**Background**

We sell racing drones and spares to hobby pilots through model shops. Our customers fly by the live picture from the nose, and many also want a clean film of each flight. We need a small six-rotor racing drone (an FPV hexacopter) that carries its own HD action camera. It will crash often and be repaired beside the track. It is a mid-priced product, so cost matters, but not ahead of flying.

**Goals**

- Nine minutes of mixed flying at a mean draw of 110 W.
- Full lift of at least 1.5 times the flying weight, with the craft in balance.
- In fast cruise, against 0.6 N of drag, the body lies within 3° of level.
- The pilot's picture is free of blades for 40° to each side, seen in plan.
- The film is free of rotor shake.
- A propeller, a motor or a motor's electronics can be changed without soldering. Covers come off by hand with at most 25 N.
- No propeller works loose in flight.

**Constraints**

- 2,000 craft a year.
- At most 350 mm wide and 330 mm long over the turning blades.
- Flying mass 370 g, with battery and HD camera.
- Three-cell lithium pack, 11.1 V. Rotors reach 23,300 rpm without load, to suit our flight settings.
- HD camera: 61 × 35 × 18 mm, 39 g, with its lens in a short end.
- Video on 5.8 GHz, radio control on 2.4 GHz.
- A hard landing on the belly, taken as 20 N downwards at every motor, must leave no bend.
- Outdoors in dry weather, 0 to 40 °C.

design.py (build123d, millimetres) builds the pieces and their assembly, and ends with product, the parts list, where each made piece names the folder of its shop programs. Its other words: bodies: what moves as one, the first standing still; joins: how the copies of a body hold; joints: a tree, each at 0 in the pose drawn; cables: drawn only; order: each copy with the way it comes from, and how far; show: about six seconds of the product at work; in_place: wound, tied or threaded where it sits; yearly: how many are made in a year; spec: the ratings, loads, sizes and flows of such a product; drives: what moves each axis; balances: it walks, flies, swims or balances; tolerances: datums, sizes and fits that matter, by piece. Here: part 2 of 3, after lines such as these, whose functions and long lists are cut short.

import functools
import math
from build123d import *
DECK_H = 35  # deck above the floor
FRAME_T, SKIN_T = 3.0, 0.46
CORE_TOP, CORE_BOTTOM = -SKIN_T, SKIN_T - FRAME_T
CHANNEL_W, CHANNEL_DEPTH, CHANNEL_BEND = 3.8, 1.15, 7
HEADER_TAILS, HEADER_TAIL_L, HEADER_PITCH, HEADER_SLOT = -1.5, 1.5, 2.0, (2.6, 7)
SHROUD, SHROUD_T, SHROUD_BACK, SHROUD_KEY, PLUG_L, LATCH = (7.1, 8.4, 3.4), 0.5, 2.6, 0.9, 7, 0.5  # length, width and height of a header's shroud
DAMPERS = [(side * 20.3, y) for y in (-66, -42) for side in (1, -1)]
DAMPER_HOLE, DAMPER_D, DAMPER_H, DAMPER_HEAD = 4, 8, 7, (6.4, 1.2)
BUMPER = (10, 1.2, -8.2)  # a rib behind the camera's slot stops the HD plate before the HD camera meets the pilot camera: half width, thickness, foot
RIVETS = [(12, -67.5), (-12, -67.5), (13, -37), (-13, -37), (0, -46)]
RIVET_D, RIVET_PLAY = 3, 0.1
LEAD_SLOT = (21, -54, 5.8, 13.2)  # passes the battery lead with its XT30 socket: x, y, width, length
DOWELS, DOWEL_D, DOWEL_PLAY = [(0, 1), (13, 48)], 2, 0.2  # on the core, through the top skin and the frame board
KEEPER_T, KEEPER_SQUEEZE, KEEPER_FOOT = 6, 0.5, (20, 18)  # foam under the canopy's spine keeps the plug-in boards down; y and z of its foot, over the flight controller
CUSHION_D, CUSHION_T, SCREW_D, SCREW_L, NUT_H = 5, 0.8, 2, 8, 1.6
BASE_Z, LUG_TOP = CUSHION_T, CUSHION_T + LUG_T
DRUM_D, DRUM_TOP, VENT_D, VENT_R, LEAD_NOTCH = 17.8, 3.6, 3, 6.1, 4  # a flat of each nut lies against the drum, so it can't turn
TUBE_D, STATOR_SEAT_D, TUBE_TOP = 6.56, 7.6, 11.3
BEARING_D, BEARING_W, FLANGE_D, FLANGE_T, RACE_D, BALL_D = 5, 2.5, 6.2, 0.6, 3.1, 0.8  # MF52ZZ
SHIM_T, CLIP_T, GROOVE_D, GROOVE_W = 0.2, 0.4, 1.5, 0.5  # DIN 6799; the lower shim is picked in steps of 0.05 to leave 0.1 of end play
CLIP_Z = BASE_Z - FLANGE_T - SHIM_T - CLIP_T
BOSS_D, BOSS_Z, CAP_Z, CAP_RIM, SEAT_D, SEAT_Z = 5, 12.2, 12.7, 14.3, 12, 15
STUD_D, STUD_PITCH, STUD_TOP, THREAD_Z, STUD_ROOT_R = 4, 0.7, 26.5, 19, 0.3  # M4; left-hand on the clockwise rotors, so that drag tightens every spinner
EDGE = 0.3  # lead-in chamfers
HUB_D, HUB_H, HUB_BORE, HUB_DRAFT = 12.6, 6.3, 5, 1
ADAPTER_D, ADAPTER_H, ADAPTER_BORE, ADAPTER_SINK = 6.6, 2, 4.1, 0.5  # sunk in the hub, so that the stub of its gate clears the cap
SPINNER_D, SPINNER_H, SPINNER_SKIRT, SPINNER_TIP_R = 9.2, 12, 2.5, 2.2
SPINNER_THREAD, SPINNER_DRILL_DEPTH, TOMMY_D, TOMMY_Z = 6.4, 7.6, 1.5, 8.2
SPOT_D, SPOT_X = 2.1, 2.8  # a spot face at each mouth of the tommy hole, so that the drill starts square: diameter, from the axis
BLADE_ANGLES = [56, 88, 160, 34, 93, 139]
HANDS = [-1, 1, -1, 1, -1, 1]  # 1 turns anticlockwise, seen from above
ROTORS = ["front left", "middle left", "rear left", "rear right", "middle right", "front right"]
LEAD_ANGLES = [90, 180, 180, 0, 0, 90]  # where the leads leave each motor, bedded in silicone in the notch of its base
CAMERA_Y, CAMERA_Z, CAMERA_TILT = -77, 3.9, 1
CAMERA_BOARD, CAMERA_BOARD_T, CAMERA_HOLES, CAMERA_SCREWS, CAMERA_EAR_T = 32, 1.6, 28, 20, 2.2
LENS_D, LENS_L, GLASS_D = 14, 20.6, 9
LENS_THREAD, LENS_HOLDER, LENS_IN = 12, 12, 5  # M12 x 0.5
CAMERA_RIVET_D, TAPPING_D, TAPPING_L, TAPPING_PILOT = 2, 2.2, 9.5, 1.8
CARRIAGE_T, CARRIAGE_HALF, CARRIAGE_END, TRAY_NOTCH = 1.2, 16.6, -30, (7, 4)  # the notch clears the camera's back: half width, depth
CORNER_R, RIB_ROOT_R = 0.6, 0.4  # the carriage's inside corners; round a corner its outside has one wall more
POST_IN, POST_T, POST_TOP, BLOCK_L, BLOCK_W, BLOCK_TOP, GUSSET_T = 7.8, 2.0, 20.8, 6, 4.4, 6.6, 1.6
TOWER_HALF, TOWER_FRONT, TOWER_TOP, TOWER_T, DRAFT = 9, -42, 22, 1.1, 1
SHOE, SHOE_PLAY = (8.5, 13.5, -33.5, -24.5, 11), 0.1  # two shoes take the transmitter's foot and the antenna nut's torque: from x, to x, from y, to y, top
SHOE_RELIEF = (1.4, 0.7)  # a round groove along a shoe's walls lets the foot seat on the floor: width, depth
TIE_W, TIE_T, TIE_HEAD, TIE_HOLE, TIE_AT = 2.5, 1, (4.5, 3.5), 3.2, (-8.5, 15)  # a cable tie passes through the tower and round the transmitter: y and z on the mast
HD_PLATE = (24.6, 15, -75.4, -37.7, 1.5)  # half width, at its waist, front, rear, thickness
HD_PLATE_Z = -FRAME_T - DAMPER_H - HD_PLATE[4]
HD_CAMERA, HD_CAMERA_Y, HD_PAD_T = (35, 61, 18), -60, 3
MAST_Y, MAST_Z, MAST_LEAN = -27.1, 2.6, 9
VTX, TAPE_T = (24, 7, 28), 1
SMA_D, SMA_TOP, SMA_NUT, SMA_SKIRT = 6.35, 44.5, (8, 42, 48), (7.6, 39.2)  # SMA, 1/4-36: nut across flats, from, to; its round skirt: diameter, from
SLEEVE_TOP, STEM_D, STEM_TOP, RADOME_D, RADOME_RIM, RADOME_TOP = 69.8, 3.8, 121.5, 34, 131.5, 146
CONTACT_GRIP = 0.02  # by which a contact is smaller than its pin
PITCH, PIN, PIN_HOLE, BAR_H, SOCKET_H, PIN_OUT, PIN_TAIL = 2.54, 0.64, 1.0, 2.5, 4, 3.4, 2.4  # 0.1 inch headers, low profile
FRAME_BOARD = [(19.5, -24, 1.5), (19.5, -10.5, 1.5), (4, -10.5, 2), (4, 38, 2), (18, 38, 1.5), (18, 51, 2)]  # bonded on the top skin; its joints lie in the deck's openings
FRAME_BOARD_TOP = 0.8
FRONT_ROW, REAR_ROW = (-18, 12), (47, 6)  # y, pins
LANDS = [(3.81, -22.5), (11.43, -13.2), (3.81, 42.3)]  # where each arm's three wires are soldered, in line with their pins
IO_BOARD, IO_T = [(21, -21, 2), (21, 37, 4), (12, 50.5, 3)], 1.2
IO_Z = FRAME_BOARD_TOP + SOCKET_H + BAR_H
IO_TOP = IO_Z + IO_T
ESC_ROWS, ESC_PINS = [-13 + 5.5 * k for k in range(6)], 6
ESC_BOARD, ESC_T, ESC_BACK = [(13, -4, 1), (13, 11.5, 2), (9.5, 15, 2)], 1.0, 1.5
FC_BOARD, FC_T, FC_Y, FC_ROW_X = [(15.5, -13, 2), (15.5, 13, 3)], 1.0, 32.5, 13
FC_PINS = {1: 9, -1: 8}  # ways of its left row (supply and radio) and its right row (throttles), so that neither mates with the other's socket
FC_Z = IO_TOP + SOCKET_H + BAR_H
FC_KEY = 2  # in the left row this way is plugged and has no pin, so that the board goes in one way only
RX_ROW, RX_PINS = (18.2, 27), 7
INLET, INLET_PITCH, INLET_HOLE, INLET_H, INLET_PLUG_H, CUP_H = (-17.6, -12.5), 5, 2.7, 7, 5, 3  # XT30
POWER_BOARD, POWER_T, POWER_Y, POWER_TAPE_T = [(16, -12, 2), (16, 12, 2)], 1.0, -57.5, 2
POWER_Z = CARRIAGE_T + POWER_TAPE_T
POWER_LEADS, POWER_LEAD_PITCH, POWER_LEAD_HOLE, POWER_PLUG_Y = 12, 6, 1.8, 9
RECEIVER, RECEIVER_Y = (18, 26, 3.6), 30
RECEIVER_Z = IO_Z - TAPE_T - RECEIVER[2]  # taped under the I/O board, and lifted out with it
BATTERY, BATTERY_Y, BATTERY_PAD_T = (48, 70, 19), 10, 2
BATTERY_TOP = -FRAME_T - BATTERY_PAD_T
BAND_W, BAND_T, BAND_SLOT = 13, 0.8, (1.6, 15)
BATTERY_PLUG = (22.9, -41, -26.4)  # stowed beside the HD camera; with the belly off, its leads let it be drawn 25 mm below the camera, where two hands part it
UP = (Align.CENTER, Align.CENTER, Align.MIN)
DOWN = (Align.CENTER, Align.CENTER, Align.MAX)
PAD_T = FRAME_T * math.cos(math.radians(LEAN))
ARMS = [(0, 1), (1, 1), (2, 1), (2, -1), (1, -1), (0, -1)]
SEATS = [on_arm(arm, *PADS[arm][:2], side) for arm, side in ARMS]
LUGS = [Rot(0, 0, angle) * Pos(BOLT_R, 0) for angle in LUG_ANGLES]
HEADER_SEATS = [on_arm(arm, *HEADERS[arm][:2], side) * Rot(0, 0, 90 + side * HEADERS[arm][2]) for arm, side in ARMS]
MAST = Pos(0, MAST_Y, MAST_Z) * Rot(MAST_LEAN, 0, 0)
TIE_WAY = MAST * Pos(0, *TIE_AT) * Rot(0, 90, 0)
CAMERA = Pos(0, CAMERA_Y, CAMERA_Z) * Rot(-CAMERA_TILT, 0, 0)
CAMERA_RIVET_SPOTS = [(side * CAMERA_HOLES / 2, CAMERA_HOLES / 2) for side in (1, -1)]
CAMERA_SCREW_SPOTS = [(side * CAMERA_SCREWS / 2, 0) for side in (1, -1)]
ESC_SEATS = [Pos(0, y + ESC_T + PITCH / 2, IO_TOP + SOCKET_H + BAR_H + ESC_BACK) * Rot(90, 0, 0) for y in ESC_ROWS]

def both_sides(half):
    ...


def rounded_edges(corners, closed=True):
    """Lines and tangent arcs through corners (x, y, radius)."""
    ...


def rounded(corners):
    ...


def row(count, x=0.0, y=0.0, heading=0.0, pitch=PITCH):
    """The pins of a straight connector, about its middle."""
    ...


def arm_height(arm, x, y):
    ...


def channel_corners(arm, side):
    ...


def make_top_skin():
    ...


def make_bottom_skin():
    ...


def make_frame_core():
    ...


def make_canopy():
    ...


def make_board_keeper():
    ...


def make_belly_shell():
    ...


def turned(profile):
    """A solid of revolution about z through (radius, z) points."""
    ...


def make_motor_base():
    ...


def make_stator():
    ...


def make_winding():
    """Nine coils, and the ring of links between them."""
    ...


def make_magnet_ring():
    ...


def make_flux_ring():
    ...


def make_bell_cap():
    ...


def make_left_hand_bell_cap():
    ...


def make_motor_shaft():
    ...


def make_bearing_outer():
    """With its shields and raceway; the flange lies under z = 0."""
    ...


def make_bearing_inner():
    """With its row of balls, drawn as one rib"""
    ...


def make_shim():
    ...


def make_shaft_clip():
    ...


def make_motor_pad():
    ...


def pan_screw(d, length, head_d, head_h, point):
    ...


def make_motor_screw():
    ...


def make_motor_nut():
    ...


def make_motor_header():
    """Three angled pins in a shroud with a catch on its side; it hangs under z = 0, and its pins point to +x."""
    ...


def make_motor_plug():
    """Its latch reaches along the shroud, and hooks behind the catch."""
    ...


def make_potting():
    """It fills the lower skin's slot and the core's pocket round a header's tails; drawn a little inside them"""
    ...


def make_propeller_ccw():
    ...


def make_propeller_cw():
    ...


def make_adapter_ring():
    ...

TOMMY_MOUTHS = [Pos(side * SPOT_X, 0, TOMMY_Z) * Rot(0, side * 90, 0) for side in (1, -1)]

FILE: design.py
def spinner_arcs():
    """The ogive: its radius, and the point (radius, z) where it runs into the round tip."""
    rise, inset = SPINNER_H - SPINNER_TIP_R - SPINNER_SKIRT, SPINNER_D / 2 - SPINNER_TIP_R
    radius = SPINNER_TIP_R + (rise**2 + inset**2) / (2 * inset)
    share = SPINNER_TIP_R / (radius - SPINNER_TIP_R)
    return radius, ((radius - SPINNER_D / 2) * share, SPINNER_H - SPINNER_TIP_R + rise * share)


def make_spinner():
    radius, blend = spinner_arcs()
    core = (STUD_D - STUD_PITCH) / 2
    hole = turned([(0, 0), (STUD_D / 2 + EDGE, 0), (STUD_D / 2, EDGE), (STUD_D / 2, SPINNER_THREAD), (core, SPINNER_THREAD), (core, SPINNER_DRILL_DEPTH), (0, SPINNER_DRILL_DEPTH + 0.6 * core)])
    with BuildPart() as spinner:
        with BuildSketch(Plane.XZ):
            with BuildLine():
                Polyline((0, SPINNER_H), (0, 0), (SPINNER_D / 2, 0), (SPINNER_D / 2, SPINNER_SKIRT))
                RadiusArc((SPINNER_D / 2, SPINNER_SKIRT), blend, -radius)
                RadiusArc(blend, (0, SPINNER_H), -SPINNER_TIP_R)
            make_face()
        revolve(axis=Axis.Z)
        add(hole, mode=Mode.SUBTRACT)
        with Locations(Pos(0, 0, TOMMY_Z) * Rot(0, 90, 0)):
            Cylinder(TOMMY_D / 2, SPINNER_D, mode=Mode.SUBTRACT)
        with Locations(*TOMMY_MOUTHS):
            Cylinder(SPOT_D / 2, SPINNER_D / 2, align=UP, mode=Mode.SUBTRACT)
    return spinner.part


def make_left_hand_spinner():
    return make_spinner()


# ---- Carriage, cameras and video
def tower_back(z):
    """The y of the face that the transmitter is taped to."""
    return MAST_Y - (VTX[1] / 2 + TAPE_T) / math.cos(math.radians(MAST_LEAN)) - (z - MAST_Z) * math.tan(math.radians(MAST_LEAN))


def drafted(x0, x1, y0, y1, z0, z1, back=None):
    """A block whose sides lean in by the draft; back gives the y of its top rear edge."""
    lean = abs(z1 - z0) * math.tan(math.radians(DRAFT))
    levels = ((x0, x1, y0, y1, z0), (x0 + lean, x1 - lean, y0 + lean, back or y1 - lean, z1))
    return Solid.make_loft([Wire.make_polygon([(a, c, z), (b, c, z), (b, d, z), (a, d, z)]) for a, b, c, d, z in levels], True)


POST_FRONT = CAMERA_Y - CAMERA_Z * math.tan(math.radians(CAMERA_TILT))


def inside_corners(part):
    """The edges at which two faces meet in a hollow angle."""
    faces = [(face, set(face.edges())) for face in part.faces()]

    def hollow(edge):
        normals = [face.normal_at(edge @ 0.5) for face, rim in faces if edge in rim]
        return len(normals) == 2 and normals[0].get_angle(normals[1]) > 30 and part.is_inside(edge @ 0.5 + (normals[0] - normals[1]).normalized() * 0.05)

    return part.edges().filter_by(hollow)


def tower():
    """Its back stays square at the sides, where the shoes join it."""
    blank = drafted(-TOWER_HALF, TOWER_HALF, TOWER_FRONT, tower_back(0), 0, TOWER_TOP, tower_back(TOWER_TOP))
    with BuildPart() as solid:
        add(blank)
        _, upright, top = solid.edges().group_by(Axis.Z)
        fillet(top + upright.group_by(Axis.Y)[0], CORNER_R + TOWER_T)
    return solid.part


def tower_room():
    """The tower's hollow, whose mouth flares into the room under the tray."""
    top = TOWER_TOP - TOWER_T
    blank = drafted(TOWER_T - TOWER_HALF, TOWER_HALF - TOWER_T, TOWER_FRONT + TOWER_T, tower_back(0) - TOWER_T, 0, top, tower_back(top) - TOWER_T)
    with BuildPart() as room:
        add(blank)
        fillet(room.edges().filter_by_position(Axis.Z, 1, TOWER_TOP), CORNER_R)
        with Locations((0, TOWER_FRONT)):
            Box(4 * TOWER_HALF, 4 * TOWER_HALF, CARRIAGE_T, align=DOWN)
        fillet(inside_corners(room.part), CORNER_R + TOWER_T)
    return room.part


def shoe():
    """A block for one corner of the transmitter's foot."""
    inner, outer, front, rear, top = SHOE
    blank = drafted(inner, outer, front, rear, 0, top)
    with BuildPart() as solid:
        add(blank)
        fillet(solid.edges().group_by(Axis.Z)[1].group_by(Axis.Y)[0].sort_by(Axis.X)[-1], CORNER_R + CARRIAGE_T)
    return solid.part


def foot_room():
    """The room for the transmitter's foot, about the mast. It leaves each shoe a floor, a front wall and a cheek."""
    (groove, depth), width, length = SHOE_RELIEF, VTX[0] + 2 * SHOE_PLAY, 2 * VTX[1]
    floor = Plane.XY.offset(-depth) * Pos(0, (length - VTX[1]) / 2 - SHOE_PLAY)
    with BuildPart() as room:
        with BuildSketch(floor):
            Rectangle(width, length)
        extrude(amount=SHOE[4] + depth, taper=-DRAFT / 2)
        fillet(room.edges().filter_by_position(Axis.Z, -2 * depth, SHOE[4] - 1), CORNER_R)
        with BuildSketch(floor):
            RectangleRounded(width - 2 * groove, length - 2 * groove, CORNER_R)
        extrude(amount=depth, mode=Mode.SUBTRACT)
        fillet(room.faces().sort_by(Axis.Z)[0].inner_wires()[0].edges(), CORNER_R)
    return room.part


@functools.cache
def carriage_as_moulded():
    (notch, depth), screw = TRAY_NOTCH, CAMERA_SCREWS / 2
    tray = rounded(both_sides([(notch, POST_FRONT + depth, 1), (notch, POST_FRONT, 0), (CARRIAGE_HALF, POST_FRONT, 0), (CARRIAGE_HALF, CARRIAGE_END, 2)]))
    post = drafted(POST_IN, CARRIAGE_HALF, POST_FRONT, POST_FRONT + POST_T, 0, POST_TOP)
    block = drafted(POST_IN, POST_IN + BLOCK_W, POST_FRONT, POST_FRONT + BLOCK_L, 0, BLOCK_TOP)
    gusset = drafted(screw - GUSSET_T / 2, screw + GUSSET_T / 2, POST_FRONT + 0.5, POST_FRONT + BLOCK_L - 0.5, BLOCK_TOP - 1, POST_TOP - 2, POST_FRONT + POST_T - 0.5)
    upright, foot, rooms = tower(), shoe(), [tower_room(), MAST * foot_room()]
    with BuildPart() as carriage:
        add([post, block, foot])
        mirror(about=Plane.YZ)
        extrude(tray, amount=CARRIAGE_T, taper=DRAFT)
        add(upright)
        fillet(inside_corners(carriage.part), CORNER_R)
        add([gusset, gusset.mirror(Plane.YZ)])
        fillet(inside_corners(carriage.part), RIB_ROOT_R)
        add(rooms, mode=Mode.SUBTRACT)
        with Locations(*RIVETS):
            Cylinder((RIVET_D + RIVET_PLAY) / 2, CARRIAGE_T, align=UP, mode=Mode.SUBTRACT)
    return carriage.part


def make_film_carriage():
    moulding = carriage_as_moulded()
    with BuildPart() as carriage:
        add(moulding)
        for spots, d in ((CAMERA_RIVET_SPOTS, CAMERA_RIVET_D + RIVET_PLAY), (CAMERA_SCREW_SPOTS, TAPPING_PILOT)):
            with Locations(*[CAMERA * Pos(x, 0, z) * Rot(90, 0, 0) for x, z in spots]):
                Cylinder(d / 2, 2 * BLOCK_L + 2, mode=Mode.SUBTRACT)
        with Locations(TIE_WAY):
            Cylinder(TIE_HOLE / 2, 2 * TOWER_HALF, mode=Mode.SUBTRACT)
    return carriage.part


def push_rivet(d, grip):
    """As set: the pin is pushed home and has spread the legs."""
    body = turned([(0, 1.4), (d * 0.55, 1.4), (d * 0.55, 0.8), (d * 0.9, 0.8), (d * 0.9, 0), (d / 2, 0), (d / 2, -grip), (d / 2 + 0.4, -grip - 0.1), (d / 2 - 0.3, -grip - 2.2), (0, -grip - 2.2)])
    with BuildPart() as rivet:
        add(body)
        with Locations((0, 0, -0.5)):
            for angle in (0, 90):
                Box(2 * d, d / 4, grip + 2, rotation=(0, 0, angle), align=DOWN, mode=Mode.SUBTRACT)
    return rivet.part


def make_carriage_rivet():
    return push_rivet(RIVET_D, CARRIAGE_T - CORE_BOTTOM)


def make_camera_rivet():
    return push_rivet(CAMERA_RIVET_D, CAMERA_BOARD_T + POST_T - 0.6)


def make_camera_screw():
    return pan_screw(TAPPING_D, TAPPING_L, 4.2, 1.8, 0.8)


def make_pilot_camera():
    """The board's back lies on y = 0, and the lens looks along -y."""
    with BuildPart() as camera:
        with BuildSketch(Plane.XZ):
            RectangleRounded(CAMERA_BOARD, CAMERA_BOARD, 1.5)
        extrude(amount=CAMERA_BOARD_T)
        with BuildSketch(Plane.XZ.offset(CAMERA_BOARD_T)):
            SlotCenterToCenter(CAMERA_SCREWS, 5)
        extrude(amount=CAMERA_EAR_T)
        with BuildSketch(Plane.XZ.offset(CAMERA_BOARD_T)):
            RectangleRounded(15, 15, 1)
        extrude(amount=4)
        with BuildSketch(Plane.XZ):
            Circle(LENS_D / 2)
        extrude(amount=LENS_HOLDER)
        with BuildSketch(Plane.XZ.offset(LENS_HOLDER)):
            Circle(LENS_THREAD / 2)
        extrude(amount=-LENS_IN, mode=Mode.SUBTRACT)
        with Locations((0, 2.5 - LENS_HOLDER, LENS_THREAD / 2 + 0.2)):
            Cylinder(1, 2, align=UP)  # focus set screw
        with Locations((0, 0, 2)):
            Box(12, 1.8, 22, align=(Align.CENTER, Align.MIN, Align.CENTER))  # processor and plug
        with Locations(Rot(90, 0, 0)):
            with GridLocations(CAMERA_HOLES, CAMERA_HOLES, 2, 2):
                Cylinder((CAMERA_RIVET_D + RIVET_PLAY) / 2, 10, mode=Mode.SUBTRACT)
            with Locations(*CAMERA_SCREW_SPOTS):
                Cylinder(TAPPING_D / 2 + 0.1, 10, mode=Mode.SUBTRACT)
    return camera.part


def make_lens_barrel():
    """Along z, with a lip over the rim of the front glass."""
    back, r, glass = LENS_HOLDER - LENS_IN + 1, LENS_D / 2, GLASS_D / 2
    return turned([
        (0, back), (LENS_THREAD / 2, back), (LENS_THREAD / 2, LENS_L - 4), (r, LENS_L - 4), (r, LENS_L - 0.4), (r - 0.4, LENS_L), (glass + 0.8, LENS_L),
        (glass - 0.5, LENS_L - 0.9), (glass - 0.5, LENS_L - 1.2), (glass, LENS_L - 1.2), (glass, LENS_L - 2), (0, LENS_L - 2),
    ])


def make_lens_glass():
    with BuildPart() as glass:
        with BuildSketch(Plane.XZ):
            with BuildLine():
                Polyline((0, LENS_L - 0.3), (0, LENS_L - 2), (GLASS_D / 2, LENS_L - 2), (GLASS_D / 2, LENS_L - 1.2), (GLASS_D / 2 - 0.5, LENS_L - 1.2))
                TangentArc((0, LENS_L - 0.3), (GLASS_D / 2 - 0.5, LENS_L - 1.2), tangent=(1, 0))
            make_face()
        revolve(axis=Axis.Z)
    return glass.part


def hd_plate_sketch():
    half, waist, front, rear, _ = HD_PLATE
    (_, first), (_, last), ear = DAMPERS[0], DAMPERS[-1], half - DAMPERS[0][0]
    outline = rounded(both_sides([
        (BUMPER[0] + 1, front, 3), (half, first - ear, 4), (half, first + ear, 3.5), (waist, first + ear, 2), (waist, last - ear, 2), (half, last - ear, 3.5), (half, rear, 3.5),
    ]))
    with BuildSketch() as plate:
        add(outline)
        with Locations(*DAMPERS):
            Circle(DAMPER_HOLE / 2, mode=Mode.SUBTRACT)
    return plate.sketch


def make_hd_plate():
    outline = hd_plate_sketch()
    with BuildPart() as plate:
        extrude(outline, amount=HD_PLATE[4])
    return plate.part


def make_damping_ball():
    """It hangs under z = 0, the underside of the frame."""
    neck, (head, head_t), above, below = DAMPER_HOLE / 2, DAMPER_HEAD, FRAME_T, -DAMPER_H - HD_PLATE[4]
    with BuildPart() as ball:
        with BuildSketch(Plane.XZ):
            with BuildLine():
                Polyline((head / 2 - 0.4, -DAMPER_H), (neck, -DAMPER_H), (neck, below), (head / 2, below), (neck + 0.4, below - head_t), (1.1, below - head_t), (1.1, 1 - DAMPER_H))
                ThreePointArc((1.1, 1 - DAMPER_H), (DAMPER_D / 2 - 1, -DAMPER_H / 2), (1.1, -1))
                Polyline((1.1, -1), (1.1, above + head_t), (neck + 0.4, above + head_t), (head / 2, above), (neck, above), (neck, 0), (head / 2 - 0.4, 0))
                ThreePointArc((head / 2 - 0.4, 0), (DAMPER_D / 2, -DAMPER_H / 2), (head / 2 - 0.4, -DAMPER_H))
            make_face()
        revolve(axis=Axis.Z)
    return ball.part


def pad(width, length, thick):
    with BuildPart() as tape:
        with BuildSketch():
            RectangleRounded(width, length, 1)
        extrude(amount=thick)
    return tape.part


def make_hd_camera_pad():
    return pad(28, 32, HD_PAD_T)


def make_hd_camera():
    """Upside down, as it hangs: its base lies on z = 0."""
    width, length, height = HD_CAMERA
    with BuildPart() as camera:
        with BuildSketch():
            RectangleRounded(width, length, 6)
        extrude(amount=-height)
        fillet(camera.edges().filter_by(Plane.XY), 2)
        with Locations(Pos(0, -length / 2, -height / 2) * Rot(90, 0, 0)):
            Cylinder(6.5, 3.5, align=UP)
            with Locations((0, 0, 3.5)):
                Cone(3, 5, 1.2, align=DOWN, mode=Mode.SUBTRACT)
        with Locations(*[(0, y, -height) for y in (-8, 4, 16)]):
            Cylinder(3, 0.8, mode=Mode.SUBTRACT)  # buttons
    return camera.part


def make_transmitter():
    with BuildPart() as unit:
        Box(*VTX, align=UP)
        chamfer(unit.edges().filter_by(Axis.Z), 0.6)
        with Locations((6, VTX[1] / 2, 20)):
            Box(7, 1.6, 5, mode=Mode.SUBTRACT)  # channel switches
    return unit.part


def make_transmitter_socket():
    with BuildPart() as socket:
        with Locations((0, 0, VTX[2])):
            Box(SMA_D + 0.4, SMA_D + 0.4, 2.5, align=UP)
            Cylinder(SMA_D / 2, SMA_TOP - VTX[2], align=UP)
    return socket.part


def make_transmitter_tape():
    return pad(15, 16, TAPE_T)


def make_transmitter_tie():
    """Drawn tight, with its tail cut off."""
    half, back, front = VTX[0] / 2, VTX[1] / 2, TIE_AT[0] + TIE_T / 2
    outer, inner = (rounded(both_sides([(TOWER_HALF + 1 + t, front - t, 1 + t), (half + t, -back, 1 + t), (half + t, back + t, 0.6 + t)])) for t in (TIE_T, 0))
    with BuildPart() as tie:
        with BuildSketch():
            add(outer)
            add(inner, mode=Mode.SUBTRACT)
        extrude(amount=TIE_W / 2, both=True)
        with Locations((-half / 2, back)):
            Box(TIE_HEAD[0], TIE_HEAD[1], TIE_HEAD[0], align=(Align.CENTER, Align.MIN, Align.CENTER))
    return tie.part


def make_antenna_nut():
    (flats, bottom, top), (skirt, foot) = SMA_NUT, SMA_SKIRT
    crown = turned([(0, bottom), (flats / 2, bottom), (flats * 0.6, bottom + 0.5), (flats * 0.6, top - 0.8), (flats / 2 - 0.2, top), (0, top)])
    with BuildPart() as nut:
        with BuildSketch(Plane.XY.offset(bottom)):
            RegularPolygon(flats / 2, 6, major_radius=False)
        extrude(amount=top - bottom)
        add(crown, mode=Mode.INTERSECT)
        with Locations((0, 0, foot)):
            Cylinder(skirt / 2, bottom - foot, align=UP)
            Cylinder(SMA_D / 2, SMA_TOP - foot, align=UP, mode=Mode.SUBTRACT)
    return nut.part


def make_antenna_sleeve():
    """Shrunk over the plug's crimp, in two steps."""
    steps = [(3.1, SMA_NUT[2]), (3.1, SLEEVE_TOP - 9.5), (2.75, SLEEVE_TOP - 8.8), (2.7, SLEEVE_TOP - 5.6), (2.4, SLEEVE_TOP - 5), (2.35, SLEEVE_TOP)]
    return turned([(STEM_D / 2, SMA_NUT[2]), *steps, (STEM_D / 2, SLEEVE_TOP)])


def make_antenna_stem():
    with BuildPart() as stem:
        with Locations((0, 0, SMA_NUT[2])):
            Cylinder(STEM_D / 2, STEM_TOP - SMA_NUT[2], align=UP)
    return stem.part


def make_antenna_cap():
    """The radome over the circularly polarised element: a dished crown, a seam at the rim and a neck."""
    r, rim, top = RADOME_D / 2, RADOME_RIM, RADOME_TOP
    with BuildPart() as cap:
        with BuildSketch(Plane.XZ):
            with BuildLine():
                Polyline((5.6, top - 0.7), (5.4, top - 1), (0, top - 1), (0, STEM_TOP), (2.6, STEM_TOP), (3.6, STEM_TOP + 3), (5, STEM_TOP + 5), (r - 2.2, rim - 2))
                TangentArc((r - 2.2, rim - 2), (r - 0.1, rim - 0.2), tangent=(1, 0.15))
                Polyline((r - 0.1, rim - 0.2), (r - 0.4, rim), (r, rim + 0.2))
                Spline((r, rim + 0.2), (r - 0.8, rim + 5), (r - 3.2, top - 4), (r - 5.6, top - 0.9), (r - 8.2, top), (5.6, top - 0.7))
            make_face()
        revolve(axis=Axis.Z)
    return cap.part


# ---- Boards
def board(corners, thick, holes):
    outline = rounded(both_sides(corners))
    with BuildPart() as laminate:
        with BuildSketch():
            add(outline)
            for d, spots in holes:
                with Locations(*spots):
                    Circle(d / 2, mode=Mode.SUBTRACT)
        extrude(amount=thick)
    return laminate.part


def land_spots(arm, side):
    return [(side * x, y) for x, y in row(3, *LANDS[arm])]


def fc_spots(side, y=0.0):
    return row(FC_PINS[side], side * FC_ROW_X, y, 90)


STACK_PINS = [*row(FRONT_ROW[1], y=FRONT_ROW[0]), *row(REAR_ROW[1], y=REAR_ROW[0])]
INLET_PINS = row(2, *INLET, 90, INLET_PITCH)
POWER_IN, POWER_OUT = (row(2, side * POWER_LEADS, 0, 90, POWER_LEAD_PITCH) for side in (1, -1))


def make_frame_board():
    return board(FRAME_BOARD, FRAME_BOARD_TOP, [(PIN_HOLE, STACK_PINS + [spot for arm in ARMS for spot in land_spots(*arm)]), (DOWEL_D + DOWEL_PLAY, DOWELS)])


def make_io_board():
    esc = [spot for y in ESC_ROWS for spot in row(ESC_PINS, y=y)]
    fc = [spot for side in (1, -1) for spot in fc_spots(side, FC_Y)]
    return board(IO_BOARD, IO_T, [(PIN_HOLE, STACK_PINS + esc + fc + row(RX_PINS, *RX_ROW, 90)), (INLET_HOLE, INLET_PINS)])


def make_speed_controller():
    return board(ESC_BOARD, ESC_T, [(PIN_HOLE, row(ESC_PINS))])


def make_flight_controller():
    return board(FC_BOARD, FC_T, [(PIN_HOLE, [spot for side in (1, -1) for spot in fc_spots(side)])])


def make_power_module():
    return board(POWER_BOARD, POWER_T, [(POWER_LEAD_HOLE, POWER_IN + POWER_OUT)])


def pin_socket(count, key=None):
    """It stands on z = 0, the top of its board; the way numbered key is plugged."""
    with BuildPart() as socket:
        Box(count * PITCH, PITCH, SOCKET_H, align=UP)
        with Locations(*row(count)):
            Box(PIN, PIN / 2, PIN_TAIL, align=DOWN)
        with Locations(*[(x, y, SOCKET_H) for k, (x, y) in enumerate(row(count)) if k != key]):
            Box(PIN - CONTACT_GRIP, PIN, PIN_OUT + 0.2, align=DOWN, mode=Mode.SUBTRACT)
    return socket.part


def pin_header(count, key=None):
    """It hangs under z = 0, the underside of its board; the way numbered key has no pin."""
    with BuildPart() as header:
        Box(count * PITCH, PITCH, BAR_H, align=DOWN)
        with Locations(*[(x, y, PIN_TAIL) for k, (x, y) in enumerate(row(count)) if k != key]):
            Box(PIN, PIN, PIN_TAIL + BAR_H + PIN_OUT, align=DOWN)
    return header.part


def make_socket_6():
    return pin_socket(REAR_ROW[1])


def make_polarised_socket():
    """A wall and two cheeks stand round the header's bar, so that a speed controller goes in neither turned nor a pin off."""
    plain, wall, play = pin_socket(ESC_PINS), 0.7, 0.1
    with BuildPart() as socket:
        with Locations((0, PITCH / 2 - play)):
            Box(ESC_PINS * PITCH + 2 * (play + wall), PITCH + wall, SOCKET_H + 2, align=(Align.CENTER, Align.MAX, Align.MIN))
        Box(ESC_PINS * PITCH, PITCH, SOCKET_H, align=UP, mode=Mode.SUBTRACT)
        with Locations((0, 0, SOCKET_H)):
            Box(ESC_PINS * PITCH + 2 * play, PITCH + 2 * play, 2, align=UP, mode=Mode.SUBTRACT)
        add(plain)
    return socket.part


def make_socket_8():
    return pin_socket(FC_PINS[-1])


def make_keyed_socket():
    return pin_socket(FC_PINS[1], FC_KEY)


def make_socket_12():
    return pin_socket(FRONT_ROW[1])


def make_header_6():
    return pin_header(REAR_ROW[1])


def make_header_8():
    return pin_header(FC_PINS[-1])


def make_keyed_header():
    return pin_header(FC_PINS[1], FC_KEY)


def make_header_12():
    return pin_header(FRONT_ROW[1])


def make_angled_header():
    """It lies on z = 0, and its pins point to -y."""
    with BuildPart() as header:
        with Locations((0, -ESC_BACK - BAR_H / 2)):
            Box(ESC_PINS * PITCH, BAR_H, PITCH, align=UP)
        with Locations(*[(x, PIN / 2, (PITCH + PIN) / 2) for x, _ in row(ESC_PINS)]):
            Box(PIN, PIN, (PITCH + PIN) / 2 + PIN_TAIL, align=(Align.CENTER, Align.MAX, Align.MAX))
            Box(PIN, PIN / 2 + ESC_BACK + BAR_H + PIN_OUT, PIN, align=(Align.CENTER, Align.MAX, Align.MAX))
    return header.part


def xt30_outline(shrink=0.0):
    """Round at one end and square at the other, so that it mates one way only."""
    x, y = 2.6 - shrink, 5.1 - shrink
    return rounded(both_sides([(x, -y, 0.4), (x, y, x - 0.3)]))


def xt30_socket(tails):
    outside, mouth = xt30_outline(), xt30_outline(0.7)
    with BuildPart() as socket:
        extrude(outside, amount=INLET_H)
        extrude(Pos(0, 0, INLET_H) * mouth, amount=-5, mode=Mode.SUBTRACT)
        with Locations(*row(2, 0, 0, 90, INLET_PITCH)):
            Cylinder(INLET_HOLE / 2 - 0.15, tails, align=DOWN)
    return socket.part


def make_power_inlet():
    return xt30_socket(IO_T + 1)


def make_battery_socket():
    return xt30_socket(CUP_H)


def make_power_plug():
    outside, nose = xt30_outline(), xt30_outline(0.7 - CONTACT_GRIP / 2)
    with BuildPart() as plug:
        extrude(outside, amount=INLET_PLUG_H)
        extrude(nose, amount=-4.8)
        with Locations(*[(x, y, INLET_PLUG_H) for x, y in row(2, 0, 0, 90, INLET_PITCH)]):
            Cylinder(INLET_HOLE / 2, CUP_H, align=UP)  # solder cups
    return plug.part


def make_power_tape():
    return pad(30, 14, POWER_TAPE_T)


def make_receiver():
    with BuildPart() as receiver:
        Box(*RECEIVER, align=UP)
        fillet(receiver.edges().filter_by(Axis.Y), 1)
    return receiver.part


def make_receiver_tape():
    return pad(14, 20, TAPE_T)


def make_battery():
    with BuildPart() as pack:
        Box(*BATTERY, align=DOWN)
        fillet(pack.edges(), 2)
    return pack.part


def make_battery_pad():
    return pad(40, 56, BATTERY_PAD_T)


def make_battery_band():
    """Round the pack, through the frame and over the frame board."""
    half, spine, bottom = BATTERY[0] / 2, FRAME_BOARD[2][0], BATTERY_TOP - BATTERY[2]
    outer, inner = (rounded(both_sides([(half + t, bottom - t, 2 + t), (half + t, t, 0.6 + t), (spine, FRAME_BOARD_TOP + t, 0)])) for t in (BAND_T, 0))
    with BuildPart() as band:
        with BuildSketch(Plane.XZ):
            add(outer)
            add(inner, mode=Mode.SUBTRACT)
        extrude(amount=BAND_W / 2, both=True)
    return band.part


# ---- Places in the assembly
DECK = Pos(0, 0, DECK_H)
FLIP = Rot(180, 0, 0)
MOTORS = [DECK * seat for seat in SEATS]
STATORS = [motor * Rot(0, 0, angle) for motor, angle in zip(MOTORS, LEAD_ANGLES)]
BELLS = [motor * Rot(0, 0, angle) for motor, angle in zip(MOTORS, BLADE_ANGLES)]
HUBS = [bell * Pos(0, 0, SEAT_Z) for bell in BELLS]
BOLTS = [motor * lug for motor in MOTORS for lug in LUGS]
BEARINGS = [motor * end for motor in MOTORS for end in (Pos(0, 0, BASE_Z), Pos(0, 0, TUBE_TOP) * FLIP)]
PLUGS = [DECK * seat * Pos(0, 0, -PAD_T) for seat in HEADER_SEATS]
ANTENNA = DECK * MAST
LENS = DECK * CAMERA * Rot(90, 0, 0)
FC_ROWS = [Pos(side * FC_ROW_X, FC_Y) * Rot(0, 0, 90) for side in (1, -1)]
PACK_PLUG = DECK * Pos(*BATTERY_PLUG) * Rot(-90, 0, 0)
STACK_INLET = DECK * Pos(*INLET, IO_TOP) * Rot(0, 0, 180)
HD_TOP = HD_PLATE_Z - HD_PAD_T

if __name__ == "__main__":
    base, stator, winding, magnets, flux_ring = make_motor_base(), make_stator(), make_winding(), make_magnet_ring(), make_flux_ring()
    cap, shaft, outer, inner, shim, clip = make_bell_cap(), make_motor_shaft(), make_bearing_outer(), make_bearing_inner(), make_shim(), make_shaft_clip()
    cushion, screw, nut, header, plug = make_motor_pad(), make_motor_screw(), make_motor_nut(), make_motor_header(), make_motor_plug()
    prop_cw, prop_ccw, adapter, spinner = make_propeller_cw(), make_propeller_ccw(), make_adapter_ring(), make_spinner()
    left_cap, left_spinner = make_left_hand_bell_cap(), make_left_hand_spinner()

    rivet, camera_rivet, camera_screw, ball = make_carriage_rivet(), make_camera_rivet(), make_camera_screw(), make_damping_ball()
    esc, angled, polarised, power_plug, potting = make_speed_controller(), make_angled_header(), make_polarised_socket(), make_power_plug(), make_potting()
    assembly = Compound(children=[
        DECK * make_frame_core(),  # Frame core-1
        DECK * make_top_skin(),  # Top skin-1
        DECK * make_bottom_skin(),  # Bottom skin-1
        DECK * make_canopy(),  # Canopy-1
        DECK * Plane.YZ.offset(-KEEPER_T / 2).location * make_board_keeper(),  # Board keeper-1
        DECK * make_belly_shell(),  # Belly shell-1
        *[place * base for place in STATORS],  # Motor base
        *[place * stator for place in STATORS],  # Motor stator
        *[place * winding for place in STATORS],  # Motor winding
        *[place * outer for place in BEARINGS],  # Bearing outer ring
        *[place * inner for place in BEARINGS],  # Bearing inner ring
        *[place * cap for place, hand in zip(BELLS, HANDS) if hand > 0],  # Bell cap
        *[place * left_cap for place, hand in zip(BELLS, HANDS) if hand < 0],  # Left-hand bell cap
        *[place * flux_ring for place in BELLS],  # Flux ring
        *[place * magnets for place in BELLS],  # Rotor magnets
        *[place * shaft for place in BELLS],  # Motor shaft
        *[place * Pos(0, 0, -FLANGE_T - SHIM_T) * shim for place in BEARINGS],  # Shaft washer
        *[place * Pos(0, 0, CLIP_Z) * clip for place in MOTORS],  # Shaft clip
        *[place * Pos(0, 0, z) * cushion for place in BOLTS for z in (0, -PAD_T - CUSHION_T)],  # Motor pad
        *[place * Pos(0, 0, -PAD_T - CUSHION_T) * FLIP * screw for place in BOLTS],  # Motor screw
        *[place * Pos(0, 0, LUG_TOP) * nut for place in BOLTS],  # Motor nut
        *[place * header for place in PLUGS],  # Motor header
        *[place * potting for place in PLUGS],  # Header potting
        *[place * plug for place in PLUGS],  # Motor plug
        *[place * prop_cw for place, hand in zip(HUBS, HANDS) if hand < 0],  # Propeller CW
        *[place * prop_ccw for place, hand in zip(HUBS, HANDS) if hand > 0],  # Propeller CCW
        *[place * Pos(0, 0, ADAPTER_SINK) * adapter for place in HUBS],  # Adapter ring
        *[place * Pos(0, 0, HUB_H) * spinner for place, hand in zip(HUBS, HANDS) if hand > 0],  # Spinner
        *[place * Pos(0, 0, HUB_H) * left_spinner for place, hand in zip(HUBS, HANDS) if hand < 0],  # Left-hand spinner
        DECK * make_film_carriage(),  # Film carriage-1
        *[DECK * Pos(x, y, CARRIAGE_T) * rivet for x, y in RIVETS],  # Carriage rivet
        DECK * CAMERA * make_pilot_camera(),  # Pilot camera-1
        LENS * make_lens_barrel(),  # Lens barrel-1
        LENS * make_lens_glass(),  # Lens glass-1
        *[LENS * Pos(x, z, CAMERA_BOARD_T) * camera_rivet for x, z in CAMERA_RIVET_SPOTS],  # Camera rivet
        *[LENS * Pos(x, z, CAMERA_BOARD_T + CAMERA_EAR_T) * camera_screw for x, z in CAMERA_SCREW_SPOTS],  # Camera screw
        *[DECK * Pos(x, y, -FRAME_T) * ball for x, y in DAMPERS],  # Damping ball
        DECK * Pos(0, 0, HD_PLATE_Z) * make_hd_plate(),  # HD plate-1
        DECK * Pos(0, (HD_PLATE[2] + HD_PLATE[3]) / 2, HD_TOP) * make_hd_camera_pad(),  # HD camera pad-1
        DECK * Pos(0, HD_CAMERA_Y, HD_TOP) * make_hd_camera(),  # HD camera-1
        ANTENNA * make_transmitter(),  # Video transmitter-1
        ANTENNA * make_transmitter_socket(),  # Transmitter socket-1
        ANTENNA * Pos(0, -VTX[1] / 2, 10) * Rot(90, 0, 0) * make_transmitter_tape(),  # Transmitter tape-1
        ANTENNA * Pos(0, 0, TIE_AT[1]) * make_transmitter_tie(),  # Transmitter tie-1
        ANTENNA * make_antenna_nut(),  # Antenna nut-1
        ANTENNA * make_antenna_sleeve(),  # Antenna sleeve-1
        ANTENNA * make_antenna_stem(),  # Antenna stem-1
        ANTENNA * make_antenna_cap(),  # Antenna cap-1
        DECK * make_frame_board(),  # Frame board-1
        DECK * Pos(0, FRONT_ROW[0], FRAME_BOARD_TOP) * make_socket_12(),  # Socket 12-1
        DECK * Pos(0, REAR_ROW[0], FRAME_BOARD_TOP) * make_socket_6(),  # Socket 6-1
        *[DECK * Pos(0, y, IO_TOP) * polarised for y in ESC_ROWS],  # Polarised socket
        DECK * Pos(0, 0, IO_Z) * make_io_board(),  # IO board-1
        DECK * Pos(0, FRONT_ROW[0], IO_Z) * make_header_12(),  # Header 12-1
        DECK * Pos(0, REAR_ROW[0], IO_Z) * make_header_6(),  # Header 6-1
        DECK * Pos(0, 0, IO_TOP) * FC_ROWS[0] * make_keyed_socket(),  # Keyed socket-1
        DECK * Pos(0, 0, IO_TOP) * FC_ROWS[1] * make_socket_8(),  # Socket 8-1
        *[DECK * place * esc for place in ESC_SEATS],  # Speed controller board
        *[DECK * place * Pos(0, 0, ESC_T) * angled for place in ESC_SEATS],  # Angled header
        DECK * Pos(0, FC_Y, FC_Z) * make_flight_controller(),  # Flight controller board-1
        DECK * Pos(0, 0, FC_Z) * FC_ROWS[0] * make_keyed_header(),  # Keyed header-1
        DECK * Pos(0, 0, FC_Z) * FC_ROWS[1] * make_header_8(),  # Header 8-1
        STACK_INLET * make_power_inlet(),  # Power inlet-1
        STACK_INLET * Pos(0, 0, INLET_H) * power_plug,  # Power plug-1
        DECK * Pos(0, POWER_Y, POWER_Z) * make_power_module(),  # Power module board-1
        DECK * Pos(0, POWER_Y, CARRIAGE_T) * make_power_tape(),  # Power module tape-1
        DECK * Pos(0, RECEIVER_Y, RECEIVER_Z) * make_receiver(),  # Receiver-1
        DECK * Pos(0, RECEIVER_Y, IO_Z - TAPE_T) * make_receiver_tape(),  # Receiver tape-1
        DECK * Pos(0, BATTERY_Y, BATTERY_TOP) * make_battery(),  # Battery-1
        DECK * Pos(0, BATTERY_Y, BATTERY_TOP) * make_battery_pad(),  # Battery pad-1
        DECK * Pos(0, BATTERY_Y) * make_battery_band(),  # Battery band-1
        PACK_PLUG * make_power_plug(),  # Battery plug-1
        PACK_PLUG * Pos(0, 0, -INLET_H) * make_battery_socket(),  # Battery socket-1
    ])


# ---- Wiring
MOTOR_LEAD_D, LEAD_D, POWER_D = 1.1, 1.1, 2.0  # the wires in the arms are 22 AWG in thin-wall ETFE, good for 5 A and 150 C


def vector(v):
    return [round(c, 3) for c in v]


def via(place, point, way):
    """A point of a cable on the frame, and its direction there."""
    start = (place * Pos(*point)).position
    return ["frame", vector(start), vector(((place * Pos(Vector(*point) + Vector(*way))).position - start).normalized())]


def cable(d, colour, points):
    return {"d": d, "finish": f"{colour} rubber", "through": points}


def motor_lead(rotor, k):
    """From the winding, down beside the pad, and along the trailing edge of the arm to the plug under it."""
    arm, side = ARMS[rotor]
    motor, plug, z, apart = STATORS[rotor], PLUGS[rotor], LUG_TOP + 0.65, k * (MOTOR_LEAD_D + 0.1)
    back = HEADER_TAILS + SHROUD_BACK / 2 + PLUG_L
    if arm:
        drop = via(motor, (14, -side * (apart + (1.6 if arm == 1 else -0.6)), -0.4), (0.3, 0, -1))
    else:
        drop = via(motor, (14.6 + apart, side * (1.2 - 0.8 * k), -0.8), (0.2, side * 0.6, -1))
    return cable(MOTOR_LEAD_D, "black", [
        via(motor, (VENT_R - 1, -side * apart, z + 0.9), (1, 0, -0.5)), via(motor, (DRUM_D / 2 + 0.6, -side * apart, z), (1, 0, 0)), drop,
        via(plug, (back + 4 + apart, side * (k - 4.6), -SHROUD[2] / 2), (0, side, 0)), via(plug, (back, side * HEADER_PITCH * k, -SHROUD[2] / 2), (-1, 0, 0)),
    ])


def phase_wire(rotor, k):
    """From its land on the frame board, along the channel in the core, to the motor header."""
    arm, side = ARMS[rotor]
    depth, points = CORE_TOP - CHANNEL_DEPTH / 2, []
    for edge in rounded_edges(channel_corners(arm, side), False):
        steps = max(round(edge.length / 6), 1)
        for share in [(j + 0.5) / steps for j in range(steps)]:
            p, way = edge @ share, edge % share
            p += Vector(-way.Y, way.X) * (side * k * (LEAD_D + 0.1))
            rise = [arm_height(arm, q.X, q.Y) for q in (p, p + way)]
            points.append(via(DECK, (p.X, p.Y, depth + rise[0]), (way.X, way.Y, rise[1] - rise[0])))
    land, way = (1 - k, (0, 1, 0)) if arm == 1 else ((0, 2, 1)[k + 1], (side, k, 0))
    start = via(DECK, (*land_spots(arm, side)[land], -LEAD_D / 2), way)
    return cable(LEAD_D, "black", [start, *points, via(PLUGS[rotor], (HEADER_TAILS + 1.2 + k, side * (0.8 * k - 1), HEADER_TAIL_L - 0.2), (-0.2, -side, -0.2))])


def power_leads(k, colour):
    """Pack to plug, across the pack's end; socket to power module, by a loop of slack; power module to the I/O board."""
    x, y, level = BATTERY_PLUG
    z, end, lane = level + (0.5 - k) * INLET_PITCH, BATTERY_Y - BATTERY[1] / 2, x + 2.4 * k - 1.6
    rise, top, cups = LEAD_SLOT[1] + 3 - 5.4 * k, POWER_Z + POWER_T, IO_TOP + INLET_H + INLET_PLUG_H + CUP_H
    (in_x, in_y), (out_x, out_y), (inlet_x, inlet_y) = POWER_IN[1 - k], POWER_OUT[1 - k], INLET_PINS[1 - k]
    return [
        cable(POWER_D, colour, [
            via(DECK, (-18, end, -16 - 3 * k), (1, -0.4, 0)), via(DECK, (-10, end - 1.1, -16 - 3 * k), (1, 0, -0.1)), via(DECK, (x - 7, end - 1.1, z), (1, 0, 0)),
            via(DECK, (x, y + INLET_PLUG_H + CUP_H, z), (0, -1, 0)),
        ]),
        cable(POWER_D, colour, [
            via(DECK, (x, y - INLET_H - CUP_H, z), (0, -1, 0)), via(DECK, (lane, y - 27, -29), (0, -1, 0)), via(DECK, (lane, y - 33.5, -22.5), (0, 0, 1)),
            via(DECK, (lane, y - 27, -16), (0, 1, 0)), via(DECK, (lane, rise - 7, -16), (0, 1, 0)), via(DECK, (LEAD_SLOT[0], rise, -9), (0, 0, 1)), via(DECK, (LEAD_SLOT[0] + 2, rise + 0.6, top + 6), (0, 0, 1)),
            via(DECK, (in_x + 5, (rise + POWER_Y + in_y) / 2, top + 12.5), (-1, -0.4, 0)), via(DECK, (in_x - 1, POWER_Y + in_y - 0.4, top + 6), (0, 0, -1)), via(DECK, (in_x, POWER_Y + in_y, top), (0.2, 0, -1)),
        ]),
        cable(POWER_D, colour, [
            via(DECK, (out_x, POWER_Y + out_y, top), (0, 0, 1)), via(DECK, (-14.5 - 2.5 * k, -45, 20), (-0.1, 1, 0.8)), via(DECK, (-14 - 2.4 * k, -28, cups + 6.5 - k), (0, 1, 0.15)),
            via(DECK, (inlet_x + 2.6 - 1.8 * k, inlet_y - 5.6, cups + 6), (0.3 * k - 0.4, 1, 0)), via(DECK, (inlet_x, inlet_y, cups), (0, 0, -1)),
        ]),
    ]


def signal_leads():
    """The plugs in which the camera's and the transmitter's leads end aren't drawn"""
    top, rx = POWER_Z + POWER_T + 4.3, RECEIVER_Z + RECEIVER[2] / 2
    camera = [cable(0.7, colour, [via(DECK * CAMERA, (k - 1, 1.8, 11), (0, 1, 0)), via(DECK, (k - 1, -69.5, 15), (0, 1, -0.1)), via(DECK, (k - 1, POWER_Y - POWER_PLUG_Y, top), (0, 0, -1))]) for k, colour in enumerate(("red", "black", "yellow"))]
    video = [cable(0.7, colour, [via(DECK, (k - 1.5, POWER_Y + POWER_PLUG_Y, top), (0, 0, 1)), via(DECK, (8, -46 - k, 14 + k), (1, 0.3, 0)), via(DECK, (17 + k, -35, 14 + k), (0, 1, 0)), via(ANTENNA, (VTX[0] / 2, 0, 11 + k), (-1, 0, 0))]) for k, colour in enumerate(("red", "black", "yellow"))]
    receiver = [cable(0.7, ("red", "black", "white")[min(k, 2)], [via(DECK, (RECEIVER[0] / 2, y, rx), (1, 0, 0)), via(DECK, (x - 3.5, y, rx), (1, 0, 0)), via(DECK, (x, y, IO_Z), (0, 0, 1))]) for k, (x, y) in enumerate(row(RX_PINS, *RX_ROW, 90))]
    strength = cable(0.7, "white", [
        via(DECK, (-6, RECEIVER_Y - RECEIVER[1] / 2, rx), (0, -1, 0)), via(DECK, (-18.5, -8, rx), (0, -1, 0)), via(DECK, (-18.5, -24, rx), (0, -1, 0)),
        via(DECK, (-12, -41, 9), (0.2, -1, 0.4)), via(DECK, (-3, -47, 12), (1, -0.4, 0)), via(DECK, (1.5, POWER_Y + POWER_PLUG_Y, top), (0, 0, -1)),
    ])
    aerials = [cable(1, "grey", [
        via(DECK, (side * RECEIVER[0] / 2, RECEIVER_Y + RECEIVER[1] / 2 - 1, rx), (side, 0.3, 0)), via(DECK, (side * 17.6, 46, IO_Z + 1), (side * 0.3, 0.1, 1)),
        via(DECK, (side * 18.6, 38, 15.5), (0, -1, 0.4)), via(DECK, (side * 17.6, 18, 22), (-side * 0.05, -1, 0.3)),
    ]) for side in (1, -1)]
    return [*camera, *video, *receiver, strength, *aerials]


# ---- Assembly
AXIS = vector(MOTORS[0].z_axis.direction)
UNDER = [-c for c in AXIS]
MAST_AXIS, LENS_AXIS = vector(ANTENNA.z_axis.direction), vector(LENS.z_axis.direction)
ABOVE, BELOW = [0, 0, 1], [0, 0, -1]
PROPELLERS, CAPS, SPINNERS = (
    [f"{anticlockwise if hand > 0 else clockwise}-{k // 2 + 1}" for k, hand in enumerate(HANDS)]
    for anticlockwise, clockwise in (("Propeller CCW", "Propeller CW"), ("Bell cap", "Left-hand bell cap"), ("Spinner", "Left-hand spinner"))
)


def copies(name, count, first=1):
    return [f"{name}-{k}" for k in range(first, first + count)]


def put(names, way=None, travel=20):
    names = [names] if isinstance(names, str) else names
    return {"put": names, "from": way, "travel": travel} if way else {"put": names}


def motor_steps(n):
    lower, upper = 2 * n - 1, 2 * n
    return [
        {"group": f"bell {n}", "steps": [put(CAPS[n - 1]), put(f"Motor shaft-{n}", UNDER), put(f"Flux ring-{n}", UNDER), put(f"Rotor magnets-{n}", UNDER), put(f"Shaft washer-{upper}", UNDER)]},
        {"group": f"motor {n}", "steps": [
            put(f"Motor base-{n}"), put([f"Bearing outer ring-{lower}", f"Bearing inner ring-{lower}"], UNDER), put([f"Bearing outer ring-{upper}", f"Bearing inner ring-{upper}"], AXIS),
            put([f"Motor stator-{n}", f"Motor winding-{n}"], AXIS), put(f"@bell {n}", AXIS), put(f"Shaft washer-{lower}", UNDER), put(f"Shaft clip-{n}", [-1, 0, 0], 15),
        ]},
        put(f"@motor {n}", AXIS),
    ]


def motor_joins(n):
    return [
        *([f"Bearing outer ring-{k}", f"Motor base-{n}", "press"] for k in (2 * n - 1, 2 * n)), [f"Motor stator-{n}", f"Motor base-{n}", "glue"],
        [f"Motor shaft-{n}", CAPS[n - 1], "press"], [f"Flux ring-{n}", CAPS[n - 1], "glue"], [f"Rotor magnets-{n}", f"Flux ring-{n}", "glue"],
        [f"Shaft clip-{n}", f"Motor shaft-{n}", "snap"], [f"Adapter ring-{n}", PROPELLERS[n - 1], "press"],
        [f"Motor header-{n}", "Bottom skin-1", "glue"], [f"Header potting-{n}", f"Motor header-{n}", "glue"], [f"Motor plug-{n}", f"Motor header-{n}", "snap"],
        [f"Polarised socket-{n}", "IO board-1", "solder"], [f"Angled header-{n}", f"Speed controller board-{n}", "solder"], [f"Angled header-{n}", f"Polarised socket-{n}", "press"],
    ]


def made(folder, material, finish, **more):
    return {"folder": folder, "material": material, "finish": finish, **more}


def bought(name, material, finish, grams, **more):
    return {"bought": name, "material": material, "finish": finish, "grams": grams, **more}


def thread(male, d, pitch, start, end, **more):
    return [{"male": male, "d": d, "pitch": pitch, "from": [0, 0, start], "to": [0, 0, end], **more}]


STATOR_NAME = "wound stator 1406 of a brushless outrunner motor, 9 teeth, 2100 KV, 96 W"
BEARING_NAME = "flanged ball bearing MF52ZZ, 2 x 5 x 2.5"
CAMERA_NAME = "FPV board camera 32 x 32, 600 lines, 2.8 mm lens, 5 V 0.5 W"
VTX_NAME = "video transmitter 5.8 GHz 200 mW, 32 channels, 5 V 1.5 W, SMA socket"
ANTENNA_NAME = "circularly polarised antenna 5.8 GHz, SMA plug"
BATTERY_NAME = "lithium polymer battery pack 3S 11.1 V 1.7 Ah 25C, XT30 plug"
GREEN = "#7ee62c plastic"
SIX = range(1, 7)

product = {
    "name": "FPV racing hexacopter",
    "yearly": 2000,
    "pieces": {
        "Frame core": made("frame_core", "ABS", "#c9c9c2 plastic"),
        "Top skin": made("top_skin", "aluminium 6061-T6", "black anodised"),
        "Bottom skin": made("bottom_skin", "aluminium 6061-T6", "black anodised"),
        "Canopy": made("canopy", "PC", "#0c0c0f plastic"),
        "Board keeper": made("board_keeper", "foam", "dark grey rubber"),
        "Belly shell": made("belly_shell", "PC", "#1c1c1f plastic"),
        "Motor base": made("motor_base", "aluminium 6061-T6", "black anodised"),
        "Bell cap": made("bell_cap", "aluminium 7075-T6", "black anodised", threads=thread(True, STUD_D, STUD_PITCH, THREAD_Z, STUD_TOP)),
        "Left-hand bell cap": made("left_hand_bell_cap", "aluminium 7075-T6", "black anodised", threads=thread(True, STUD_D, STUD_PITCH, THREAD_Z, STUD_TOP, left=True)),
        "Flux ring": made("flux_ring", "free-cutting steel 11SMnPb30", "blackened steel"),
        "Motor shaft": made("motor_shaft", "stainless steel 420", "stainless steel"),
        "Propeller CW": made("propeller_cw", "PA6", GREEN),
        "Propeller CCW": made("propeller_ccw", "PA6", GREEN),
        "Adapter ring": made("adapter_ring", "PA6", GREEN),
        # Drawn to 0.25 N m, a spinner presses the hub with 6 to 7 MPa; a hub that slips draws it tighter
        "Spinner": made("spinner", "aluminium 6061-T6", "black anodised", threads=thread(False, STUD_D, STUD_PITCH, 0, SPINNER_THREAD)),
        "Left-hand spinner": made("left_hand_spinner", "aluminium 6061-T6", "black anodised", threads=thread(False, STUD_D, STUD_PITCH, 0, SPINNER_THREAD, left=True)),
        "Film carriage": made("film_carriage", "PC-ABS", "black plastic"),
        "HD plate": made("hd_plate", "ABS", "black plastic"),
        "Frame board": made("frame_board", "FR4", "black"),
        "IO board": made("io_board", "FR4", "black"),
        "Speed controller board": made("speed_controller", "FR4", "black"),
        "Flight controller board": made("flight_controller", "FR4", "black"),
        "Power module board": made("power_module", "FR4", "black"),
        "Motor stator": bought(STATOR_NAME, "electrical steel", "dark grey paint", 2.9),
        "Motor winding": bought(STATOR_NAME, "copper", "copper", 1.5),
        "Rotor magnets": bought("rotor magnet ring of a brushless outrunner motor, 12 NdFeB arcs N42SH, 16.1 x 14.5 x 6.6", "NdFeB", "nickel", 1.6),
        "Bearing outer ring": bought(BEARING_NAME, "stainless steel", "steel", 0.16),
        "Bearing inner ring": bought(BEARING_NAME, "stainless steel", "steel", 0.06),
        "Shaft washer": bought("brass shim washer 2 x 2.9 x 0.2", "brass", "brass", 0.006),
        "Shaft clip": {"bought": "DIN6799 1.5"},
        # The screws squeeze these by about a tenth; drawn at their free thickness
        "Motor pad": bought("rubber washer 2 x 5 x 0.8", "rubber EPDM", "black rubber", 0.02),
        "Motor screw": bought("nylon pan head screw M2 x 8", "PA6", "black plastic", 0.05, threads=thread(True, SCREW_D, 0.4, 0, -SCREW_L)),
        # The drop of glue that locks each nut isn't drawn
        "Motor nut": bought("nylon hexagon nut M2, locked with glue", "PA6", "black plastic", 0.02, threads=thread(False, SCREW_D, 0.4, 0, NUT_H)),
        "Motor header": bought("shrouded pin header 1x3, 2 mm pitch, angled, keyed, with catch, 6.5 A", "PA6", "black plastic", 0.2),
        "Header potting": bought("epoxy potting compound, 0.06 ml", "epoxy", "black plastic", 0.07),
        "Motor plug": bought("crimp socket housing 1x3, 2 mm pitch, keyed, with latch, 6.5 A", "PA6", "black plastic", 0.2),
        "Carriage rivet": bought("two-part nylon push rivet 3 mm", "PA6", "black plastic", 0.06, flexible=True),
        "Camera rivet": bought("two-part nylon push rivet 2 mm", "PA6", "black plastic", 0.03, flexible=True),
        "Camera screw": {"bought": "TAPPING 2.2x9.5"},
        "Pilot camera": bought(CAMERA_NAME, "FR4 and plastic", "black plastic", 6, threads=[{"male": False, "d": LENS_THREAD, "pitch": 0.5, "from": [0, LENS_IN - LENS_HOLDER, 0], "to": [0, -LENS_HOLDER, 0]}]),
        "Lens barrel": bought(CAMERA_NAME, "plastic", "#2a2a2c plastic", 2.5, threads=thread(True, LENS_THREAD, 0.5, LENS_HOLDER - LENS_IN + 1, LENS_L - 4)),
        "Lens glass": bought(CAMERA_NAME, "glass", "#4a342c paint", 0.3),
        "Damping ball": bought("silicone damping ball 8 x 7, for 4 mm holes", "silicone", "#3b6fb5 rubber", 0.28),
        "HD camera pad": bought("self-adhesive hook-and-loop pad 28 x 32", "fabric", "black rubber", 0.7),
        "HD camera": bought("HD action camera 61 x 35 x 18, with its own cell", "plastic", "black plastic", 39),
        "Video transmitter": bought(VTX_NAME, "FR4 and tinplate", "tin", 5),
        "Transmitter socket": bought(VTX_NAME, "brass", "gold", 2.2, threads=thread(True, SMA_D, 0.706, SMA_TOP - 9, SMA_TOP)),
        "Transmitter tape": bought("double-sided foam tape 15 x 16 x 1", "foam", "dark grey rubber", 0.05),
        "Transmitter tie": bought("cable tie 2.5 x 100, nylon, 80 N", "PA6", "black plastic", 0.25, flexible=True),
        "Antenna nut": bought(ANTENNA_NAME, "brass", "gold", 2.2, threads=thread(False, SMA_D, 0.706, SMA_SKIRT[1], SMA_TOP)),
        "Antenna sleeve": bought(ANTENNA_NAME, "plastic", "black rubber", 0.4),
        "Antenna stem": bought(ANTENNA_NAME, "coaxial cable", "#d2202a plastic", 3.2),
        "Antenna cap": bought(ANTENNA_NAME, "ABS", "#7e7e7e plastic", 4.5),
        "Socket 6": bought("pin header, female 1x6, 2.54 mm pitch, 4 mm high, 5 A", "PBT", "black plastic", 0.2),
        "Polarised socket": bought("pin header, female 1x6, 2.54 mm pitch, 4 mm high, shrouded on three sides, 5 A", "PBT", "black plastic", 0.3),
        "Keyed socket": bought("pin header, female 1x9, 2.54 mm pitch, 4 mm high, with a keying plug in way 3", "PBT", "black plastic", 0.3),
        "Socket 8": bought("pin header, female 1x8, 2.54 mm pitch, 4 mm high", "PBT", "black plastic", 0.27),
        "Socket 12": bought("pin header, female 1x12, 2.54 mm pitch, 4 mm high, 5 A", "PBT", "black plastic", 0.4),
        "Header 6": bought("pin header 1x6, 2.54 mm pitch, straight, short pins, 5 A", "PBT", "black plastic", 0.28),
        "Keyed header": bought("pin header 1x9, 2.54 mm pitch, straight, short pins, without pin 3", "PBT", "black plastic", 0.39),
        "Header 8": bought("pin header 1x8, 2.54 mm pitch, straight, short pins", "PBT", "black plastic", 0.37),
        "Header 12": bought("pin header 1x12, 2.54 mm pitch, straight, short pins, 5 A", "PBT", "black plastic", 0.56),
        "Angled header": bought("pin header 1x6, 2.54 mm pitch, angled, short pins, 5 A", "PBT", "black plastic", 0.33),
        "Power inlet": bought("XT30 board connector, upright, 30 A", "PA6", "red plastic", 0.8),
        "Power plug": bought("XT30 cable plug, 30 A", "PA6", "red plastic", 0.9),
        "Battery socket": bought("XT30 cable socket, 30 A", "PA6", "yellow plastic", 0.8),
        "Battery plug": bought(BATTERY_NAME, "PA6", "yellow plastic", 0.9),
        "Battery": bought(BATTERY_NAME, "lithium polymer", "#27334d plastic", 109),
        "Battery pad": bought("self-adhesive foam pad 40 x 56 x 2", "foam", "dark grey rubber", 0.5),
        "Battery band": bought("elastic battery band 13 x 0.8, with hook-and-loop ends", "rubber", "black rubber", 1.4),
        "Power module tape": bought("double-sided foam tape 30 x 14 x 2", "foam", "dark grey rubber", 0.17),
        "Receiver": bought("radio receiver 2.4 GHz, 5 channels and signal strength, 5 V 0.3 W", "FR4 in shrink sleeve", "#20406a plastic", 3),
        "Receiver tape": bought("double-sided foam tape 14 x 20 x 1", "foam", "dark grey rubber", 0.06),
    },
    "bodies": {
        "frame": ["Frame core-1"],
        **{f"{name} rotor": [
            *(f"{piece}-{n}" for piece in ("Flux ring", "Rotor magnets", "Motor shaft", "Shaft clip", "Adapter ring")),
            *copies("Bearing inner ring", 2, 2 * n - 1), *copies("Shaft washer", 2, 2 * n - 1), CAPS[n - 1], PROPELLERS[n - 1], SPINNERS[n - 1],
        ] for n, name in zip(SIX, ROTORS)},
    },
